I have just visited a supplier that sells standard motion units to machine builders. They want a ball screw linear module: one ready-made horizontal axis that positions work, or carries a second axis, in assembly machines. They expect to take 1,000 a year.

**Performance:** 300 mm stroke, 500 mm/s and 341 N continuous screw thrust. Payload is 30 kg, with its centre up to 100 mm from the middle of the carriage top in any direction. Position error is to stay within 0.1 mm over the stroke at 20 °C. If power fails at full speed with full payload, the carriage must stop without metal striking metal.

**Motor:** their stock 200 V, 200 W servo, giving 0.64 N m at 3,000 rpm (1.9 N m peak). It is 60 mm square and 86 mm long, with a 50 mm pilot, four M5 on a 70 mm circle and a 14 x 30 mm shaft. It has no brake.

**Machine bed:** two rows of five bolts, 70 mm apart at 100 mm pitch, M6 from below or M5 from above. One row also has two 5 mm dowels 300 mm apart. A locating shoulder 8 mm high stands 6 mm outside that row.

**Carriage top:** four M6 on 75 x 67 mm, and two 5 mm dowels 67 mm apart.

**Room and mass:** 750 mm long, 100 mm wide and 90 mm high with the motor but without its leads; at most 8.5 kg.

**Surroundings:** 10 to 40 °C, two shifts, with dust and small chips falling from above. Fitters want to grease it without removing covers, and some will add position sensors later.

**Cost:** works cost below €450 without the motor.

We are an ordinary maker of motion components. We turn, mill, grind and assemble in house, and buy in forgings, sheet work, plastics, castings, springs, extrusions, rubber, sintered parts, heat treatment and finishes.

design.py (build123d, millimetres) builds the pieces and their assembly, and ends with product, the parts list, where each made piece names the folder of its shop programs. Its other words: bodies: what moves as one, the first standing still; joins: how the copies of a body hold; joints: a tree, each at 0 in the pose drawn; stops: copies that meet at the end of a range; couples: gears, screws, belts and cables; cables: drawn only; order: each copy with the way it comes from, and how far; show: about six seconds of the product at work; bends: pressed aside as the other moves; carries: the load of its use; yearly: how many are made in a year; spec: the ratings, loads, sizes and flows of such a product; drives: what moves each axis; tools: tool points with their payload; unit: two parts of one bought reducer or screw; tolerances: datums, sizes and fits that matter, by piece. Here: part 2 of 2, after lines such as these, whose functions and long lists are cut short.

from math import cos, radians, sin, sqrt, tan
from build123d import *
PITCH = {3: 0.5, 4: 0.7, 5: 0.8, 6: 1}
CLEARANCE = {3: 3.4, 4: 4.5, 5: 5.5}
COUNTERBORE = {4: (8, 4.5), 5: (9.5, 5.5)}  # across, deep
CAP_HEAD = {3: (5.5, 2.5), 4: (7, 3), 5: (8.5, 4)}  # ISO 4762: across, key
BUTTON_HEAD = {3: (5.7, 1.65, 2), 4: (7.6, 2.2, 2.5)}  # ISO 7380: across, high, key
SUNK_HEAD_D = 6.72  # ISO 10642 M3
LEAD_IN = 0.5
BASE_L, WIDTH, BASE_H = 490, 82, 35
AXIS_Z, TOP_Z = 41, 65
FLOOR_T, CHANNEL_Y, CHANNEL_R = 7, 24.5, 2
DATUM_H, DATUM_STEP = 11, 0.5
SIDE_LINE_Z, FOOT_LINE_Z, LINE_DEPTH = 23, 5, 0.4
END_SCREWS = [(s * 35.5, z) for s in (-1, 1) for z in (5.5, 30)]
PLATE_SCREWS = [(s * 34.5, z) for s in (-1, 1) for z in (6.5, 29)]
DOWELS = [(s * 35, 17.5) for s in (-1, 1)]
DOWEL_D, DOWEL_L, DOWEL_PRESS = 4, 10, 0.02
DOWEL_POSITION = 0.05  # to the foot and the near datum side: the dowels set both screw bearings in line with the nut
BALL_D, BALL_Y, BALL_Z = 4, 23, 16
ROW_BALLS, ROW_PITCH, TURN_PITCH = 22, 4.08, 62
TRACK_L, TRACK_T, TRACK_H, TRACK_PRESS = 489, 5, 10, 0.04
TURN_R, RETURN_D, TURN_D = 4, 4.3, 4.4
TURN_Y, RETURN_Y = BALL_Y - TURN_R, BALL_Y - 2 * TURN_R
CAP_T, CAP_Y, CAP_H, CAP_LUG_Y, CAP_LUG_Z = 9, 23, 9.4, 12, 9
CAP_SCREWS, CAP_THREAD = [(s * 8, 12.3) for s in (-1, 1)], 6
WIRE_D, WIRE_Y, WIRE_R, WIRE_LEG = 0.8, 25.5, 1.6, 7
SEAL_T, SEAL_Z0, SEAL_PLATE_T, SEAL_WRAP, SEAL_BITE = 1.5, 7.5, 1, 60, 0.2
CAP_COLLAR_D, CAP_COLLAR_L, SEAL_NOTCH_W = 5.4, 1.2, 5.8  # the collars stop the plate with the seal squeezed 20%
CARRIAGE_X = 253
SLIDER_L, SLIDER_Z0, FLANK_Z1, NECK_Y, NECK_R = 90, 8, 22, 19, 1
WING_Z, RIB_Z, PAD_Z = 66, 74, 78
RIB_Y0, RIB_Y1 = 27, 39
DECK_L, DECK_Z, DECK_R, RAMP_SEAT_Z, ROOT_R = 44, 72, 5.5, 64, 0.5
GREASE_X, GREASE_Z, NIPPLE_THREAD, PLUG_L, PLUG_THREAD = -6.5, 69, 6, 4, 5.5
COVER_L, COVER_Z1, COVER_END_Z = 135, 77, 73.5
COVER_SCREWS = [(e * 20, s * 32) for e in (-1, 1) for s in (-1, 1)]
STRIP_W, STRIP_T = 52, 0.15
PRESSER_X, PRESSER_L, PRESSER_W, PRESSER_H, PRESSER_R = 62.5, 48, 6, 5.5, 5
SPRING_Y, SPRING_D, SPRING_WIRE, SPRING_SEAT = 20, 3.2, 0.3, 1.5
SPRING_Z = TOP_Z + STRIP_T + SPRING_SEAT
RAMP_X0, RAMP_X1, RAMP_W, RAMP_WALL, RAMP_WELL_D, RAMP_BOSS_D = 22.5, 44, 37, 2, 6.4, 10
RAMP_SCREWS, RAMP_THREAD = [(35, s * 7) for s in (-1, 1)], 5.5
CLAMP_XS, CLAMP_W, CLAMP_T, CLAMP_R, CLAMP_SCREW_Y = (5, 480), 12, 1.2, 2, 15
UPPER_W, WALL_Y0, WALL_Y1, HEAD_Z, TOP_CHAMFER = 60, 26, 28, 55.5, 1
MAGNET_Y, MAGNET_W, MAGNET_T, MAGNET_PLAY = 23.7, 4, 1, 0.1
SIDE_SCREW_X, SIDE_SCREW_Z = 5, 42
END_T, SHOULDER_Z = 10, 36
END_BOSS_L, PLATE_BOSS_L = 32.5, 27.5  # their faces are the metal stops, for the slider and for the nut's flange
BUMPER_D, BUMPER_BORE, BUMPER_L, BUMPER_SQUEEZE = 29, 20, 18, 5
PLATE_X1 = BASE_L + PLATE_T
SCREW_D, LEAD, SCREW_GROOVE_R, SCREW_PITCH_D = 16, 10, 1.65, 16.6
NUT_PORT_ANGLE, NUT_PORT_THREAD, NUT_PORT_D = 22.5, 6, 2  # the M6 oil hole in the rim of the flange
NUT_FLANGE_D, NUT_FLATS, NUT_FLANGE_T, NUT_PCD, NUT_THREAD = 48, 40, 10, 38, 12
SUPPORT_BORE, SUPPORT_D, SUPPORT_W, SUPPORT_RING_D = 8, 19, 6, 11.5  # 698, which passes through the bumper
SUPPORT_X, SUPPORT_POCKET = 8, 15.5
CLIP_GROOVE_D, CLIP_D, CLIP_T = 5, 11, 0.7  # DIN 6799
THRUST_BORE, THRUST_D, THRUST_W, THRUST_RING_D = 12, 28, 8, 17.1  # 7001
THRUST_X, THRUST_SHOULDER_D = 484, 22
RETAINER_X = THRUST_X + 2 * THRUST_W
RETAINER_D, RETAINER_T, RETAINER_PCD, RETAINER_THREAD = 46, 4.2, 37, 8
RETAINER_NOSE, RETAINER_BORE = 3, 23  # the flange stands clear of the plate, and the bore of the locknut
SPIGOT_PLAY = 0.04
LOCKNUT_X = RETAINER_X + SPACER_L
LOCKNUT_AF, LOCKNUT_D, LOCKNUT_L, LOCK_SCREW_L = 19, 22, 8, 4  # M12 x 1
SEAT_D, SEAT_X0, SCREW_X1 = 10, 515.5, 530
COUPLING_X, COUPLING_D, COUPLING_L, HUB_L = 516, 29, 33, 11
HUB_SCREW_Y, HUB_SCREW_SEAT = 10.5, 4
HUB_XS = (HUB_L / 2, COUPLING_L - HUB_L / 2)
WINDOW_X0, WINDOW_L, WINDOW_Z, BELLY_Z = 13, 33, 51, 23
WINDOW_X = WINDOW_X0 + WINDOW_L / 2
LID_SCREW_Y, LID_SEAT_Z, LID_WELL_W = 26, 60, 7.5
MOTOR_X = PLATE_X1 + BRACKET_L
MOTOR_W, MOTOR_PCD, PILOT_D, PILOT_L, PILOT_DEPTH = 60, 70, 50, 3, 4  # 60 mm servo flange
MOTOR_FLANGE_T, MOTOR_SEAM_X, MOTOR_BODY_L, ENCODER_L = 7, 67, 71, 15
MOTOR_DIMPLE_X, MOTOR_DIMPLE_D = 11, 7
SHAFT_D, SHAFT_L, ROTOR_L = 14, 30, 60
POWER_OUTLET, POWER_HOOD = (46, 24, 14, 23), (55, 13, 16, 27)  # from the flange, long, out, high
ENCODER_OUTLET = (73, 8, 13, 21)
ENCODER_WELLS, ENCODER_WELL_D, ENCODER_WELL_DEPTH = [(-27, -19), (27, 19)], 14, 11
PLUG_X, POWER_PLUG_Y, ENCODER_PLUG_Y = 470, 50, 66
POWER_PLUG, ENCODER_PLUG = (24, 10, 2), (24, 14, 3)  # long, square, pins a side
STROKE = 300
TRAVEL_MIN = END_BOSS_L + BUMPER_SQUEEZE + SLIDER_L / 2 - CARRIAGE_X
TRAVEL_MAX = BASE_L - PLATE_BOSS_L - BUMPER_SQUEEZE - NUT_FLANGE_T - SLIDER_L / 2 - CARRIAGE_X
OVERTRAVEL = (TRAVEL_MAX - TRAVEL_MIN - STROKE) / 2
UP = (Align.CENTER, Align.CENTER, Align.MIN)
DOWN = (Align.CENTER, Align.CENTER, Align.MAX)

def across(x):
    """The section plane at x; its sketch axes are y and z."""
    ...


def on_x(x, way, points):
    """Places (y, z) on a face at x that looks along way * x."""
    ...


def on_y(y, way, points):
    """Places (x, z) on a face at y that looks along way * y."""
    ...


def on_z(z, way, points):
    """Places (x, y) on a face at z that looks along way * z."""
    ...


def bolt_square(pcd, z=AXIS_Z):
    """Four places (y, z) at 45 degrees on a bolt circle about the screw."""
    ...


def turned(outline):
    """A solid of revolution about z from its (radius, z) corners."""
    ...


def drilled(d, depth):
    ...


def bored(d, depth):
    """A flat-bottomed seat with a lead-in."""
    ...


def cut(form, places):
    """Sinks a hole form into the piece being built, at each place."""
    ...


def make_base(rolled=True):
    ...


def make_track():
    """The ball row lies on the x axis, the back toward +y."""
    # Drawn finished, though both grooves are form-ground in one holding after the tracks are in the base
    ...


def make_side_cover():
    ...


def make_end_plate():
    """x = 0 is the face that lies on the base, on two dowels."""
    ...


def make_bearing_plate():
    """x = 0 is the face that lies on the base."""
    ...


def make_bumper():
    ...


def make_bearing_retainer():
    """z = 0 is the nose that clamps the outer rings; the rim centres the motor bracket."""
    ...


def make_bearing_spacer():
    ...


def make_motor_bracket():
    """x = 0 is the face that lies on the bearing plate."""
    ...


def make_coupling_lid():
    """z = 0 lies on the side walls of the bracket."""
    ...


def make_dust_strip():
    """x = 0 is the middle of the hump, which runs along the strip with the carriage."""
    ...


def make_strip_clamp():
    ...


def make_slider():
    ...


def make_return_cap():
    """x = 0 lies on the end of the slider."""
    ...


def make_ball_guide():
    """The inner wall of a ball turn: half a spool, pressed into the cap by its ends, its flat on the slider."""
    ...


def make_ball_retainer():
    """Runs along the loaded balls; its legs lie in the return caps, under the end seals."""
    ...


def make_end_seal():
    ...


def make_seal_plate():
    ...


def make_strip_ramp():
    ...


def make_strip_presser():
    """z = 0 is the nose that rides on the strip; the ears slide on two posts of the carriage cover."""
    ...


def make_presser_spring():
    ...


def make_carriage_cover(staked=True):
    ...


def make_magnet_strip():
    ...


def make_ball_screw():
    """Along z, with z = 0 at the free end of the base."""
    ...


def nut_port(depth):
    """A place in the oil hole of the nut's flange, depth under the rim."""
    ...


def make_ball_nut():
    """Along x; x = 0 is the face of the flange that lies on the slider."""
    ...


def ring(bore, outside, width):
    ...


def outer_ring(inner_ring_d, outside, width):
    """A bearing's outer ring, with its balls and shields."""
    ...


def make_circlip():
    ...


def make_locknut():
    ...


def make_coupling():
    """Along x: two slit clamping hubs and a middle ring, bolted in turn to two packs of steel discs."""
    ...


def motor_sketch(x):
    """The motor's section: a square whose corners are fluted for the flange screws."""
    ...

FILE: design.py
def make_motor_body():
    """Along x; x = 0 is the flange face."""
    with BuildPart() as part:
        with BuildSketch(across(0)) as flange:
            Rectangle(MOTOR_W, MOTOR_W)
            chamfer(flange.vertices(), 3)
            with Locations(*bolt_square(MOTOR_PCD, 0)):
                Circle(CLEARANCE[5] / 2, mode=Mode.SUBTRACT)
        extrude(amount=MOTOR_FLANGE_T)
        extrude(motor_sketch(MOTOR_FLANGE_T), MOTOR_BODY_L - MOTOR_FLANGE_T)
        with BuildSketch(across(MOTOR_SEAM_X)):  # seam of the rear bearing shield
            Rectangle(MOTOR_W + 1, MOTOR_W + 1)
            Rectangle(MOTOR_W - 2 * LINE_DEPTH, MOTOR_W - 2 * LINE_DEPTH, mode=Mode.SUBTRACT)
        extrude(amount=LINE_DEPTH, mode=Mode.SUBTRACT)
        cut(drilled(MOTOR_DIMPLE_D, LINE_DEPTH), on_y(-MOTOR_W / 2, -1, [(MOTOR_DIMPLE_X, 0)]))
        with BuildSketch(across(0)):
            Circle((PILOT_D - SPIGOT_PLAY) / 2)
        extrude(amount=-PILOT_L)
        chamfer(part.edges().group_by(Axis.X)[0], LEAD_IN)
        with Locations(across(0)):
            Hole(SHAFT_D / 2 + 0.05, ROTOR_L + 0.1)
    return part.part


def make_motor_shaft():
    with BuildPart() as part:
        with BuildSketch(across(-SHAFT_L)):
            Circle(SHAFT_D / 2)
        extrude(amount=SHAFT_L + ROTOR_L)
        chamfer(part.edges().group_by(Axis.X)[0], LEAD_IN)
    return part.part


def outlet(x, long, out, high):
    """A lead outlet on the far side of the motor."""
    with BuildPart() as part:
        with Locations((x, MOTOR_W / 2, 0)):
            Box(long, out, high, align=(Align.MIN, Align.MIN, Align.CENTER))
        fillet([e for e in part.edges() if e.center().Y > MOTOR_W / 2 + 1], 1.5)
    return part.part


def make_power_outlet():
    with BuildPart() as part:
        add(outlet(*POWER_OUTLET))
        add(outlet(*POWER_HOOD))
    return part.part


def make_encoder_cap():
    with BuildPart() as part:
        extrude(motor_sketch(MOTOR_BODY_L), ENCODER_L)
        chamfer(part.edges().group_by(Axis.X)[-1], 0.8)
        cut(bored(ENCODER_WELL_D, ENCODER_WELL_DEPTH), on_x(MOTOR_BODY_L + ENCODER_L, 1, ENCODER_WELLS))
        add(outlet(*ENCODER_OUTLET))
    return part.part


def lead_plug(long, square, pins):
    """A keyed plug with its latch; the lead enters at x = 0."""
    with BuildPart() as part:
        Box(long, square, square, align=(Align.MAX, Align.CENTER, Align.MIN))
        with Locations((-long / 2, 0, square)):
            Box(long / 2, 3, 2, align=UP)
        with BuildSketch(across(-long)):
            with Locations((0, square / 2)), GridLocations(4.2, 4.2, pins, pins):
                Rectangle(3, 3)
        extrude(amount=long / 3, mode=Mode.SUBTRACT)
    return part.part


def make_grease_nipple():
    """Funnel type, for a pointed nozzle; it stays inside the width of the carriage."""
    with BuildPart() as part:
        with BuildSketch():
            RegularPolygon(3, 6, major_radius=False)
        extrude(amount=2)
        Cylinder(4 / 2, 4, align=DOWN)
        with Locations((0, 0, 2)):
            CounterSinkHole(0.6, 2, counter_sink_angle=120)
    return part.part


# ---- Standard parts
def socket(z, key, depth):
    """The hexagon of a screw's head, sunk from z."""
    with BuildSketch(Plane.XY.offset(z)) as hexagon:
        RegularPolygon(key / 2, 6, major_radius=False)
    extrude(hexagon.sketch, -depth, mode=Mode.SUBTRACT)


def shank(d, length):
    """Corners (radius, z) of a screw's tip."""
    return [(0, -length), (0.38 * d, -length), (d / 2, 0.12 * d - length)]


def cap_screw(d, length):
    head, key = CAP_HEAD[d]
    with BuildPart() as part:
        add(turned([*shank(d, length), (d / 2, 0), (head / 2, 0), (head / 2, 0.9 * d), (0.45 * head, d), (0, d)]))
        socket(d, key, 0.55 * d)
    return part.part


def button_screw(d, length):
    head, high, key = BUTTON_HEAD[d]
    with BuildPart() as part:
        with BuildSketch(Plane.XZ):
            with BuildLine():
                side = Polyline((0.65 * key, high), (0, high), *shank(d, length), (d / 2, 0), (head / 2, 0), (head / 2, 0.15 * high))
                RadiusArc(side @ 0, side @ 1, 0.55 * head)
            make_face()
        revolve(axis=Axis.Z)
        socket(high, key, 0.6 * high)
    return part.part


def sunk_screw(d, length):
    with BuildPart() as part:
        add(turned([*shank(d, length), (d / 2, (d - SUNK_HEAD_D) / 2), (SUNK_HEAD_D / 2, 0), (0, 0)]))
        socket(0, 2, 1.3)
    return part.part


def set_screw(d, length):
    with BuildPart() as part:
        add(turned([*shank(d, length), (d / 2, 0), (0, 0)]))
        socket(0, d / 2, length / 2)
    return part.part


def make_dowel():
    with BuildPart() as part:
        Cylinder(DOWEL_D / 2, DOWEL_L, align=UP)
        chamfer(part.edges().filter_by(GeomType.CIRCLE), DOWEL_D / 10)
    return part.part


def make_guide_ball():
    with BuildPart() as part:
        Sphere(BALL_D / 2)
    return part.part


# ---- Places
def in_turn(end, side, angle):
    """A place (x, y) in a ball turn: -90 degrees at the return bore, 90 at the loaded row."""
    return end * (SLIDER_L / 2 + TURN_R * cos(radians(angle))), side * (TURN_Y + TURN_R * sin(radians(angle)))


def circuit(side):
    """The balls of a circuit in the order of filling: each as its way (x, y), from its place back to the middle of the loaded row."""
    angles = [-90, *(i * TURN_PITCH / 2 for i in range(-2, 3)), 90]
    free, motor = [in_turn(-1, side, -a) for a in angles], [in_turn(1, side, a) for a in angles]
    xs, inlet = [(i - (ROW_BALLS - 1) / 2) * ROW_PITCH for i in range(ROW_BALLS)], (ROW_PITCH / 2, side * BALL_Y)
    loaded = sorted(xs, key=lambda x: -abs(x - inlet[0]))[:-1]
    return [*([*free[i:], *motor, inlet] for i in (1, 3, 5)), *([(x, side * RETURN_Y), *motor, inlet] for x in xs),
            *([*motor[i:], inlet] for i in (1, 3, 5)), *([(x, side * BALL_Y), inlet] for x in loaded), [inlet]]


BALLS = circuit(1) + circuit(-1)
SIDES = [Location((BASE_L / 2, 0, 0), (0, 0, turn)) for turn in (0, 180)]  # far, near
ENDS = [Location((CARRIAGE_X, 0, 0), (0, 0, turn)) for turn in (0, 180)]  # motor end, free end of the carriage
NUT_X = CARRIAGE_X + SLIDER_L / 2
SEAL_X = SLIDER_L / 2 + CAP_T
LID_X = PLATE_X1 + WINDOW_X

if __name__ == "__main__":
    track, side_cover, magnet, bumper, dowel = make_track(), make_side_cover(), make_magnet_strip(), make_bumper(), make_dowel()
    return_cap, ball_guide, ball, wire = make_return_cap(), make_ball_guide(), make_guide_ball(), make_ball_retainer()
    end_seal, seal_plate, clamp = make_end_seal(), make_seal_plate(), make_strip_clamp()
    ramp, presser, spring = make_strip_ramp(), make_strip_presser(), make_presser_spring()
    thrust_inner, thrust_outer = ring(THRUST_BORE, THRUST_RING_D, THRUST_W), outer_ring(THRUST_RING_D, THRUST_D, THRUST_W)
    m3x12, m3x16, m4x12, m4x16, m4x20 = cap_screw(3, 12), cap_screw(3, 16), cap_screw(4, 12), cap_screw(4, 16), cap_screw(4, 20)
    m5x16, m5x20, sunk_m3x8 = cap_screw(5, 16), cap_screw(5, 20), sunk_screw(3, 8)
    button_m3x6, button_m3x8, button_m4x8 = button_screw(3, 6), button_screw(3, 8), button_screw(4, 8)

    def on_axis(x):
        return Location((x, 0, AXIS_Z), (0, 90, 0))

    assembly = Compound(children=[
        Location((0, 0, 0)) * make_base(),  # Base-1
        *[side * Pos(0, BALL_Y, BALL_Z) * track for side in SIDES],  # Track
        *[at * dowel for x in (BASE_L, 0) for at in on_x(x - DOWEL_L / 2, 1, DOWELS)],  # Dowel
        Location((0, 0, 0)) * make_end_plate(),  # End plate-1
        *[at * m4x16 for at in on_x(COUNTERBORE[4][1] - END_T, -1, END_SCREWS)],  # End plate screw
        Location((BASE_L, 0, 0)) * make_bearing_plate(),  # Bearing plate-1
        *[at * m5x16 for at in on_x(PLATE_X1 - COUNTERBORE[5][1], 1, PLATE_SCREWS)],  # Bearing plate screw
        on_axis(END_BOSS_L + BUMPER_SQUEEZE - BUMPER_L) * bumper,  # Bumper-1
        on_axis(BASE_L - PLATE_BOSS_L - BUMPER_SQUEEZE) * bumper,  # Bumper-2
        *[side * side_cover for side in SIDES],  # Side cover
        *[side * Pos(0, MAGNET_Y, TOP_Z) * magnet for side in SIDES],  # Magnet strip
        *[at * button_m3x8 for s in (1, -1)
          for at in on_y(s * WALL_Y1, s, [(x, SIDE_SCREW_Z) for x in (SIDE_SCREW_X, BASE_L - SIDE_SCREW_X)])],  # Side cover screw
        Location((CARRIAGE_X, 0, 0)) * make_dust_strip(),  # Dust strip-1
        *[Pos(x, 0, TOP_Z + STRIP_T) * clamp for x in CLAMP_XS],  # Strip clamp
        *[Pos(x, s * CLAMP_SCREW_Y, TOP_Z + STRIP_T + CLAMP_T) * button_m4x8 for x in CLAMP_XS for s in (-1, 1)],  # Strip screw
        on_axis(SUPPORT_X) * outer_ring(SUPPORT_RING_D, SUPPORT_D, SUPPORT_W),  # Support bearing outer-1
        *[on_axis(THRUST_X + i * THRUST_W) * thrust_outer for i in range(2)],  # Fixed bearing outer
        on_axis(RETAINER_X) * make_bearing_retainer(),  # Bearing retainer-1
        *[at * m4x12 for at in on_x(RETAINER_X + RETAINER_NOSE + RETAINER_T, 1, bolt_square(RETAINER_PCD))],  # Retainer screw
        Location((PLATE_X1, 0, 0)) * make_motor_bracket(),  # Motor bracket-1
        *[at * m4x20 for at in on_x(PLATE_X1 + WINDOW_X0, 1, bolt_square(MOTOR_PCD))],  # Bracket screw
        Location((LID_X, 0, WINDOW_Z)) * make_coupling_lid(),  # Coupling lid-1
        *[Pos(LID_X, s * LID_SCREW_Y, LID_SEAT_Z) * m3x16 for s in (-1, 1)],  # Lid screw
        Location((MOTOR_X, 0, AXIS_Z)) * make_motor_body(),  # Motor body-1
        Location((MOTOR_X, 0, AXIS_Z)) * make_encoder_cap(),  # Encoder cap-1
        Location((MOTOR_X, 0, AXIS_Z)) * make_power_outlet(),  # Power outlet-1
        *[at * m5x16 for at in on_x(MOTOR_X + MOTOR_FLANGE_T, 1, bolt_square(MOTOR_PCD))],  # Motor screw
        Location((PLUG_X, POWER_PLUG_Y, 0)) * lead_plug(*POWER_PLUG),  # Power plug-1
        Location((PLUG_X, ENCODER_PLUG_Y, 0)) * lead_plug(*ENCODER_PLUG),  # Encoder plug-1
        on_axis(0) * make_ball_screw(),  # Ball screw-1
        on_axis(SUPPORT_X) * ring(SUPPORT_BORE, SUPPORT_RING_D, SUPPORT_W),  # Support bearing inner-1
        on_axis(SUPPORT_X - CLIP_T) * make_circlip(),  # Circlip-1
        *[on_axis(THRUST_X + i * THRUST_W) * thrust_inner for i in range(2)],  # Fixed bearing inner
        on_axis(RETAINER_X) * make_bearing_spacer(),  # Bearing spacer-1
        on_axis(LOCKNUT_X) * make_locknut(),  # Locknut-1
        Location((LOCKNUT_X + LOCKNUT_L / 2, 0, AXIS_Z + THRUST_BORE / 2 + LOCK_SCREW_L)) * set_screw(3, LOCK_SCREW_L),  # Locknut set screw-1
        Location((COUPLING_X, 0, AXIS_Z)) * make_coupling(),  # Coupling-1
        *[Pos(COUPLING_X + x, HUB_SCREW_Y, AXIS_Z + HUB_SCREW_SEAT) * m3x12 for x in HUB_XS],  # Coupling screw
        Location((MOTOR_X, 0, AXIS_Z)) * make_motor_shaft(),  # Motor shaft-1
        Location((CARRIAGE_X, 0, 0)) * make_slider(),  # Slider-1
        Location((NUT_X, 0, AXIS_Z)) * make_ball_nut(),  # Ball nut-1
        Location((NUT_X, 0, AXIS_Z)) * nut_port(NUT_PORT_THREAD - PLUG_L) * set_screw(6, PLUG_L),  # Oil hole screw-1
        *[at * m5x20 for at in on_x(NUT_X + NUT_FLANGE_T, 1, bolt_square(NUT_PCD))],  # Flange screw
        Location((CARRIAGE_X + GREASE_X, RIB_Y1, GREASE_Z), (-90, 0, 0)) * make_grease_nipple(),  # Grease nipple-1
        Location((CARRIAGE_X + GREASE_X, 0, SLIDER_Z0), (180, 0, 0)) * set_screw(6, PLUG_L),  # Riser screw-1
        *[Pos(CARRIAGE_X + x, y, BALL_Z) * ball for (x, y), *_ in BALLS],  # Guide ball
        *[end * Pos(SLIDER_L / 2, s * TURN_Y, BALL_Z) * ball_guide for end in ENDS for s in (-1, 1)],  # Ball guide
        *[end * Pos(SLIDER_L / 2, 0, 0) * return_cap for end in ENDS],  # Return cap
        *[end * Pos(0, WIRE_Y, BALL_Z) * wire for end in ENDS],  # Ball retainer
        *[end * across(SEAL_X).location * end_seal for end in ENDS],  # End seal
        *[end * across(SEAL_X + CAP_COLLAR_L).location * seal_plate for end in ENDS],  # Seal plate
        *[end * at * m3x16 for end in ENDS for at in on_x(SEAL_X + CAP_COLLAR_L + SEAL_PLATE_T, 1, CAP_SCREWS)],  # Return cap screw
        *[end * ramp for end in ENDS],  # Strip ramp
        *[end * at * button_m3x6 for end in ENDS for at in on_z(RAMP_SEAT_Z + RAMP_WALL, 1, RAMP_SCREWS)],  # Ramp screw
        *[end * Pos(PRESSER_X, 0, TOP_Z + STRIP_T) * presser for end in ENDS],  # Strip presser
        *[end * Pos(PRESSER_X, s * SPRING_Y, SPRING_Z) * spring for end in ENDS for s in (-1, 1)],  # Presser spring
        Location((CARRIAGE_X, 0, 0)) * make_carriage_cover(),  # Carriage cover-1
        *[Pos(CARRIAGE_X + x, y, COVER_Z1) * sunk_m3x8 for x, y in COVER_SCREWS],  # Carriage cover screw
    ])


# ---- The product
def copies(name, last, first=1):
    return [f"{name}-{i}" for i in range(first, last + 1)]


def put(names, way, travel):
    return {"put": [names] if isinstance(names, str) else names, "from": way, "travel": travel}


def feed(number, way):
    """A ball is pushed in past the middle of the retainer wire, which springs aside, and along its circuit."""
    moves = [[x1 - x0, y1 - y0, 0] for (x0, y0), (x1, y1) in zip(way, way[1:])]
    return {"put": [f"Guide ball-{number}"], "path": [*moves, [0, way[-1][1], 0]]}


def made(folder, material, finish, **more):
    return {"folder": folder, "material": material, "finish": finish, **more}


def thread(male, d, pitch, start, end):
    return {"male": male, "d": d, "pitch": pitch, "from": start, "to": end}


MOTOR_END, FREE_END, FAR, NEAR, ABOVE, BELOW = [1, 0, 0], [-1, 0, 0], [0, 1, 0], [0, -1, 0], [0, 0, 1], [0, 0, -1]
ALUMINIUM, ACETAL, BLACK = "aluminium 6061-T6", "acetal (POM)", "#161616 plastic"
MOTOR = "AC servo motor 200 V 200 W 3000 rpm 0.64 Nm, 60 mm flange, with 17-bit absolute encoder"
BALL_SCREW = "rolled ball screw SFU1610 C7 with flanged nut free of axial play, wiper at the flange end only, ends machined"
FIXED_BEARING = "angular contact ball bearing 7001 12x28x8, shielded, of a matched DF pair with light preload"
COUPLING = "clamping double-disc coupling 29 x 33, bores 10 and 14, 4 Nm, for 0.15 mm of offset"
POWER_LEAD_AT = [MOTOR_X + POWER_OUTLET[0], (MOTOR_W + POWER_OUTLET[2]) / 2, AXIS_Z]
ENCODER_LEAD_AT = [MOTOR_X + ENCODER_OUTLET[0] + ENCODER_OUTLET[1] / 2, (MOTOR_W + ENCODER_OUTLET[2]) / 2, AXIS_Z - ENCODER_OUTLET[3] / 2]

product = {
    "name": "Ball screw linear module",
    "yearly": 1000,
    "pieces": {
        "Base": made("base", ALUMINIUM, "aluminium", set=True),
        "Track": made("track", "bearing steel 100Cr6", "steel"),
        "Side cover": made("side_cover", "aluminium 6063-T6", "aluminium"),
        "End plate": made("end_plate", ALUMINIUM, "aluminium"),
        "Bearing plate": made("bearing_plate", ALUMINIUM, "aluminium"),
        "Motor bracket": made("motor_bracket", ALUMINIUM, "aluminium"),
        "Coupling lid": made("coupling_lid", "ABS", BLACK),
        "Bearing retainer": made("bearing_retainer", "steel C45", "blackened steel"),
        "Bearing spacer": made("bearing_spacer", "steel C45", "blackened steel"),
        "Bumper": made("bumper", "TPU", "#c98f2c plastic"),
        "Dust strip": made("dust_strip", "stainless spring steel 301", "blackened steel", flexible=True),
        "Strip clamp": made("strip_clamp", "steel DC01", "black paint"),
        "Slider": made("slider", "case-hardening steel 16MnCr5", "steel"),
        "Return cap": made("return_cap", ACETAL, BLACK),
        "Ball guide": made("ball_guide", ACETAL, "white plastic"),
        "Ball retainer": made("ball_retainer", "stainless spring steel 301", "stainless steel", flexible=True),
        "End seal": made("end_seal", "rubber NBR", "black rubber"),
        "Seal plate": made("seal_plate", "stainless steel 304", "stainless steel"),
        "Strip ramp": made("strip_ramp", ACETAL, "white plastic"),
        "Strip presser": made("strip_presser", ACETAL, BLACK),
        "Presser spring": made("presser_spring", "stainless steel 304", "stainless steel"),
        "Carriage cover": made("carriage_cover", "ABS", BLACK, set=True),
        "Motor body": {"bought": MOTOR, "finish": "aluminium", "material": "aluminium", "grams": 750},  # with the rotor's iron and magnets
        "Motor shaft": {"bought": MOTOR, "finish": "steel", "material": "steel", "grams": 110},
        "Encoder cap": {"bought": MOTOR, "finish": BLACK, "material": "PBT-GF30", "grams": 50},
        "Power outlet": {"bought": MOTOR, "finish": BLACK, "material": "PBT-GF30 V0", "grams": 10},
        "Power plug": {"bought": "keyed plug, 4 pins, 600 V 9 A", "finish": "white plastic", "material": "PA6 V0", "grams": 4},
        "Encoder plug": {"bought": "keyed signal plug, 9 pins", "finish": "white plastic", "material": "PA6 V0", "grams": 6},
        "Ball screw": {"bought": BALL_SCREW, "finish": "steel", "material": "steel", "grams": 720,
                       "threads": [thread(True, THRUST_BORE, 1, [0, 0, LOCKNUT_X - 2], [0, 0, SEAT_X0])]},
        "Ball nut": {"bought": BALL_SCREW, "finish": "steel", "material": "steel", "grams": 240,
                     "threads": [thread(False, 6, PITCH[6], list(nut_port(0).position), list(nut_port(NUT_PORT_THREAD).position))]},
        "Fixed bearing outer": {"bought": FIXED_BEARING, "finish": "steel", "material": "steel", "grams": 15},
        "Fixed bearing inner": {"bought": FIXED_BEARING, "finish": "steel", "material": "steel", "grams": 7},
        "Support bearing outer": {"bought": "BEARING 698"},
        "Support bearing inner": {"bought": "BEARING 698"},
        "Circlip": {"bought": "DIN6799 5"},
        "Locknut": {"bought": "shaft nut RN12, M12x1", "finish": "blackened steel", "material": "steel", "grams": 14,
                    "threads": [thread(False, THRUST_BORE, 1, [0, 0, 0], [0, 0, LOCKNUT_L]),
                                thread(False, 3, PITCH[3], [-LOCKNUT_D / 2, 0, LOCKNUT_L / 2], [-THRUST_BORE / 2, 0, LOCKNUT_L / 2])]},
        "Coupling": {"bought": COUPLING, "finish": "aluminium", "material": "aluminium", "grams": 45,
                     "threads": [thread(False, 3, PITCH[3], [x, HUB_SCREW_Y, -0.5], [x, HUB_SCREW_Y, -10]) for x in HUB_XS]},
        "Magnet strip": {"bought": "rubber ferrite magnet strip 4 x 1, self-adhesive", "finish": "black rubber", "material": "rubber", "grams": 7},
        "Grease nipple": {"bought": "flush grease nipple M4", "finish": "brass", "material": "brass", "grams": 1,
                          "threads": [thread(True, 4, PITCH[4], [0, 0, 0], [0, 0, -4])]},
        "Guide ball": {"bought": "BALL 4"},  # drawn just touching; the grade taken is 6 to 8 microns larger, so that the warm base keeps a preload
        "Dowel": {"bought": "ISO2338 4x10"},
        "Riser screw": {"bought": "ISO4026 M6x4"},
        "Oil hole screw": {"bought": "ISO4026 M6x4 with locking patch"},
        "Locknut set screw": {"bought": "ISO4026 M3x4 with locking patch"},  # it bears on the thread through the nut's brass pad
        "End plate screw": {"bought": "ISO4762 M4x16", "finish": "blackened steel"},
        "Bearing plate screw": {"bought": "ISO4762 M5x16", "finish": "blackened steel"},
        "Retainer screw": {"bought": "ISO4762 M4x12"},
        "Bracket screw": {"bought": "ISO4762 M4x20"},
        "Motor screw": {"bought": "ISO4762 M5x16", "finish": "stainless steel"},
        "Lid screw": {"bought": "ISO4762 M3x16 with locking patch"},
        "Coupling screw": {"bought": "ISO4762 M3x12"},
        "Flange screw": {"bought": "ISO4762 M5x20 with locking patch"},
        "Return cap screw": {"bought": "ISO4762 M3x16 with locking patch"},
        "Ramp screw": {"bought": "ISO7380 M3x6 with locking patch"},
        "Side cover screw": {"bought": "ISO7380 M3x8", "finish": "stainless steel"},
        "Strip screw": {"bought": "ISO7380 M4x8", "finish": "stainless steel"},
        "Carriage cover screw": {"bought": "ISO10642 M3x8 with locking patch", "finish": "stainless steel"},
    },
    "bodies": {
        "frame": ["Base-1"],
        "carriage": ["Slider-1", "Ball nut-1", "Oil hole screw-1", "Grease nipple-1", "Riser screw-1", "Carriage cover-1",
                     *copies("Flange screw", 4), *copies("Guide ball", len(BALLS)), *copies("Ball guide", 4),
                     *copies("Return cap", 2), *copies("Ball retainer", 2), *copies("End seal", 2), *copies("Seal plate", 2),
                     *copies("Return cap screw", 4), *copies("Strip ramp", 2), *copies("Ramp screw", 4),
                     *copies("Strip presser", 2), *copies("Presser spring", 4), *copies("Carriage cover screw", 4)],
        "spindle": ["Ball screw-1", "Support bearing inner-1", "Circlip-1", *copies("Fixed bearing inner", 2), "Bearing spacer-1",
                    "Locknut-1", "Locknut set screw-1", "Coupling-1", *copies("Coupling screw", 2), "Motor shaft-1"],
    },
    "joins": [
        *[[name, "Base-1", "press"] for name in copies("Track", 2) + copies("Dowel", 4)],
        *[["Base-1", name, "stake"] for name in copies("Track", 2)],  # the rolled lips
        ["Bumper-1", "End plate-1", "press"],
        ["Bumper-2", "Bearing plate-1", "press"],
        *[[name, f"Return cap-{i}", "press"] for i in (1, 2) for name in copies("Ball guide", 2 * i, 2 * i - 1)],
        *[["Carriage cover-1", name, "stake"] for name in copies("Strip presser", 2)],
        *[[f"Magnet strip-{i}", f"Side cover-{i}", "glue"] for i in (1, 2)],
        ["Riser screw-1", "Slider-1", "glue"],  # the plug of the grease way is screwed in with thread sealant
        ["Coupling-1", "Ball screw-1", "clamp"],
        ["Coupling-1", "Motor shaft-1", "clamp"],
    ],
    "joints": [
        {"name": "travel", "type": "slide", "on": "frame", "moves": "carriage", "at": [CARRIAGE_X, 0, BALL_Z], "axis": [1, 0, 0],
         "range": [TRAVEL_MIN, TRAVEL_MAX]},
        {"name": "screw", "type": "hinge", "on": "frame", "moves": "spindle", "at": [THRUST_X + THRUST_W, 0, AXIS_Z], "axis": [1, 0, 0]},
    ],
    # BUMPER_SQUEEZE further on, the slider meets the boss of the end plate, and the nut's flange that of the bearing plate
    "stops": [{"joint": "travel", "at": TRAVEL_MIN, "between": ["Slider-1", "Bumper-1"]},
              {"joint": "travel", "at": TRAVEL_MAX, "between": ["Ball nut-1", "Bumper-2"]}],
    "couples": [{"follows": "screw", "drive": "travel", "ratio": -360 / LEAD, "between": ["Ball screw-1", "Ball nut-1"], "unit": True}],
    "bends": [["Dust strip-1", name] for name in ["Slider-1", "Carriage cover-1", *copies("Strip ramp", 2), *copies("Ramp screw", 4),
                                                  *copies("Strip presser", 2)]],
    # 0.64 N m (1.9 at peak) on a 10 mm lead at 85%; 3000 rpm
    "drives": [{"joint": "travel", "by": ["Motor body-1", "Motor shaft-1"], "rated": 341, "peak": 1020, "speed": 500, "brake": False}],
    "tools": [{"on": "Slider-1", "at": [CARRIAGE_X, 0, PAD_Z], "payload_kg": 30}],
    # The servo drive stands in the user's cabinet on 200 to 240 V AC, behind its fuses; it trips on overload and short circuit,
    # and the stop button cuts its safe-torque-off input.
    # Motor rail: the drive's U, V, W, 200 V, 1.5 A (4.5 A peak), by the 4-pin plug and the 4 x 0.5 mm2 power lead,
    # whose fourth core earths the motor's case.
    # Encoder rail: the drive's 5 V, 0.2 A, with the serial pair, battery and screen, by the 9-pin plug and the encoder lead.
    # No brake, fan or limit sensor is fitted; the absolute encoder keeps the position.
    "cables": [
        {"d": 6, "finish": "black rubber", "through": [
            ["frame", POWER_LEAD_AT, FREE_END],
            ["frame", [LID_X, POWER_PLUG_Y, BELLY_Z], [-1, 0, -0.4]],
            ["frame", [PLUG_X, POWER_PLUG_Y, POWER_PLUG[1] / 2], FREE_END]]},
        {"d": 5, "finish": "black rubber", "through": [
            ["frame", ENCODER_LEAD_AT, BELOW],
            ["frame", [MOTOR_X + POWER_OUTLET[0], ENCODER_PLUG_Y, ENCODER_PLUG[1] / 2], FREE_END],
            ["frame", [PLUG_X, ENCODER_PLUG_Y, ENCODER_PLUG[1] / 2], FREE_END]]},
    ],
    "order": [
        {"put": ["Base-1"]},
        # Each track is laid in the channel and pressed sideways to the back of its seat, by a wedge bar of its whole length
        # (about 80 N a mm, with the wall backed). The lips are rolled down, both grooves are ground in the base, and it is washed.
        {"put": ["Track-1"], "path": [[0, -2 * TRACK_T, 0], [0, 0, BASE_H]]},
        {"put": ["Track-2"], "path": [[0, 2 * TRACK_T, 0], [0, 0, BASE_H]]},
        put(copies("Dowel", 2), MOTOR_END, 15),
        put(copies("Dowel", 4, 3), FREE_END, 15),
        {"group": "motor cap", "steps": [{"put": ["Return cap-1"]}, put(copies("Ball guide", 2), FREE_END, 10)]},

        {"group": "free cap", "steps": [{"put": ["Return cap-2"]}, put(copies("Ball guide", 4, 3), MOTOR_END, 10)]},
        {"group": "slider", "steps": [
            {"put": ["Slider-1"]},
            put("Riser screw-1", BELOW, 10),
            put("Grease nipple-1", FAR, 10),
            put("@motor cap", MOTOR_END, 15),
            put("@free cap", FREE_END, 15),
            put("Ball retainer-1", FAR, 25),
            put("Ball retainer-2", NEAR, 25),
            put("End seal-1", MOTOR_END, 10),
            put("Seal plate-1", MOTOR_END, 10),
            put(copies("Return cap screw", 2), MOTOR_END, 20),
            put("End seal-2", FREE_END, 10),
            put("Seal plate-2", FREE_END, 10),
            put(copies("Return cap screw", 4, 3), FREE_END, 20),
            *[feed(number, way) for number, way in enumerate(BALLS, 1)],
            put(copies("Strip ramp", 2), ABOVE, 20),
            put(copies("Ramp screw", 4), ABOVE, 20),
            put(["Ball screw-1", "Ball nut-1"], MOTOR_END, 310),
            put("Oil hole screw-1", list(Plane(nut_port(0)).z_dir), 25),
            put(copies("Flange screw", 4), MOTOR_END, 25)]},
        put("@slider", MOTOR_END, 500),  # off a dummy track, into the flared ends of the grooves
        {"group": "bearing plate", "steps": [{"put": ["Bearing plate-1"]}, put("Bumper-2", FREE_END, 20)]},
        put("@bearing plate", MOTOR_END, 80),
        put(copies("Bearing plate screw", 4), MOTOR_END, 55),
        put(["Fixed bearing outer-1", "Fixed bearing inner-1"], MOTOR_END, 50),
        put(["Fixed bearing outer-2", "Fixed bearing inner-2"], MOTOR_END, 50),
        put("Bearing retainer-1", MOTOR_END, 35),
        put(copies("Retainer screw", 4), MOTOR_END, 40),
        put("Bearing spacer-1", MOTOR_END, 35),
        put("Locknut-1", MOTOR_END, 30),
        put("Locknut set screw-1", ABOVE, 30),
        put(["Support bearing outer-1", "Support bearing inner-1"], FREE_END, 25),
        put("Circlip-1", ABOVE, 45),
        {"group": "end plate", "steps": [{"put": ["End plate-1"]}, put("Bumper-1", MOTOR_END, 20)]},
        put("@end plate", FREE_END, 50),
        put(copies("End plate screw", 4), FREE_END, 25),
        {"group": "far cover", "steps": [{"put": ["Side cover-1"]}, put("Magnet strip-1", ABOVE, 5)]},
        put("@far cover", FAR, 25),
        {"group": "near cover", "steps": [{"put": ["Side cover-2"]}, put("Magnet strip-2", ABOVE, 5)]},
        put("@near cover", NEAR, 25),
        put(copies("Side cover screw", 2), FAR, 25),
        put(copies("Side cover screw", 4, 3), NEAR, 25),
        put("Dust strip-1", ABOVE, 20),
        put("Strip clamp-1", ABOVE, 20),
        put(copies("Strip screw", 2), ABOVE, 25),
        {"group": "carriage cover", "steps": [  # lying on its roof; the four posts are staked last
            {"put": ["Carriage cover-1"]},
            put(copies("Presser spring", 4), BELOW, 15),
            put(copies("Strip presser", 2), BELOW, 15)]},
        put("@carriage cover", ABOVE, 20),
        put(copies("Carriage cover screw", 4), ABOVE, 15),
        put("Strip clamp-2", ABOVE, 20),
        put(copies("Strip screw", 4, 3), ABOVE, 25),
        put("Motor bracket-1", MOTOR_END, 35),
        {"put": copies("Bracket screw", 2), "path": [[22, 0, 0], [0, 0, 20]]},
        {"put": ["Bracket screw-3"], "path": [[22, 0, 0], [0, 25, 0]]},
        {"put": ["Bracket screw-4"], "path": [[22, 0, 0], [0, -25, 0]]},
        put("Coupling-1", MOTOR_END, 50),
        put(["Motor body-1", "Motor shaft-1", "Encoder cap-1", "Power outlet-1"], MOTOR_END, 35),
        put(["Power plug-1", "Encoder plug-1"], ABOVE, 80),
        put(copies("Motor screw", 4), MOTOR_END, 100),
        put(copies("Coupling screw", 2), ABOVE, 50),
        put("Coupling lid-1", ABOVE, 30),
        put(copies("Lid screw", 2), ABOVE, 35),
    ],
    "show": [
        {"move": {"travel": TRAVEL_MIN + OVERTRAVEL}, "seconds": 1.2},
        {"move": {"travel": TRAVEL_MAX - OVERTRAVEL}, "seconds": 1.8},
        {"move": {"travel": TRAVEL_MAX - OVERTRAVEL - STROKE / 3}, "seconds": 1},
        {"move": {"travel": TRAVEL_MAX - OVERTRAVEL - 2 * STROKE / 3}, "seconds": 1},
        {"move": {"travel": 0}, "seconds": 1},
    ],
    # The grooves of the tracks are ground from the same foot and datum side
    "tolerances": {"Base": {"datums": [[BASE_L / 2, 0, 0], [BASE_L / 2, -WIDTH / 2, (FOOT_LINE_Z + DATUM_H) / 2], [BASE_L, 0, FLOOR_T / 2]],
                            "features": [{"at": [x, y, z], "size": "H7", "position": DOWEL_POSITION}
                                         for x in (DOWEL_L / 4, BASE_L - DOWEL_L / 4) for y, z in DOWELS]}},
    "carries": [{"on": ["Slider-1"], "newtons": 300}],
    "spec": {
        "size": [END_T + MOTOR_X + MOTOR_BODY_L + ENCODER_L, None, PAD_Z],
        "grams": 7300,  # an estimate: 6.4 kg for the slide and 0.9 kg for the motor
        "mates": [["Motor bracket-1", "PCD 70"], ["Slider-1", "M6"], ["Base-1", "M6"]],
        "volts": 200, "watts": 200,
        "loads": [{"joint": "travel", "newtons": 341}],
    },
}
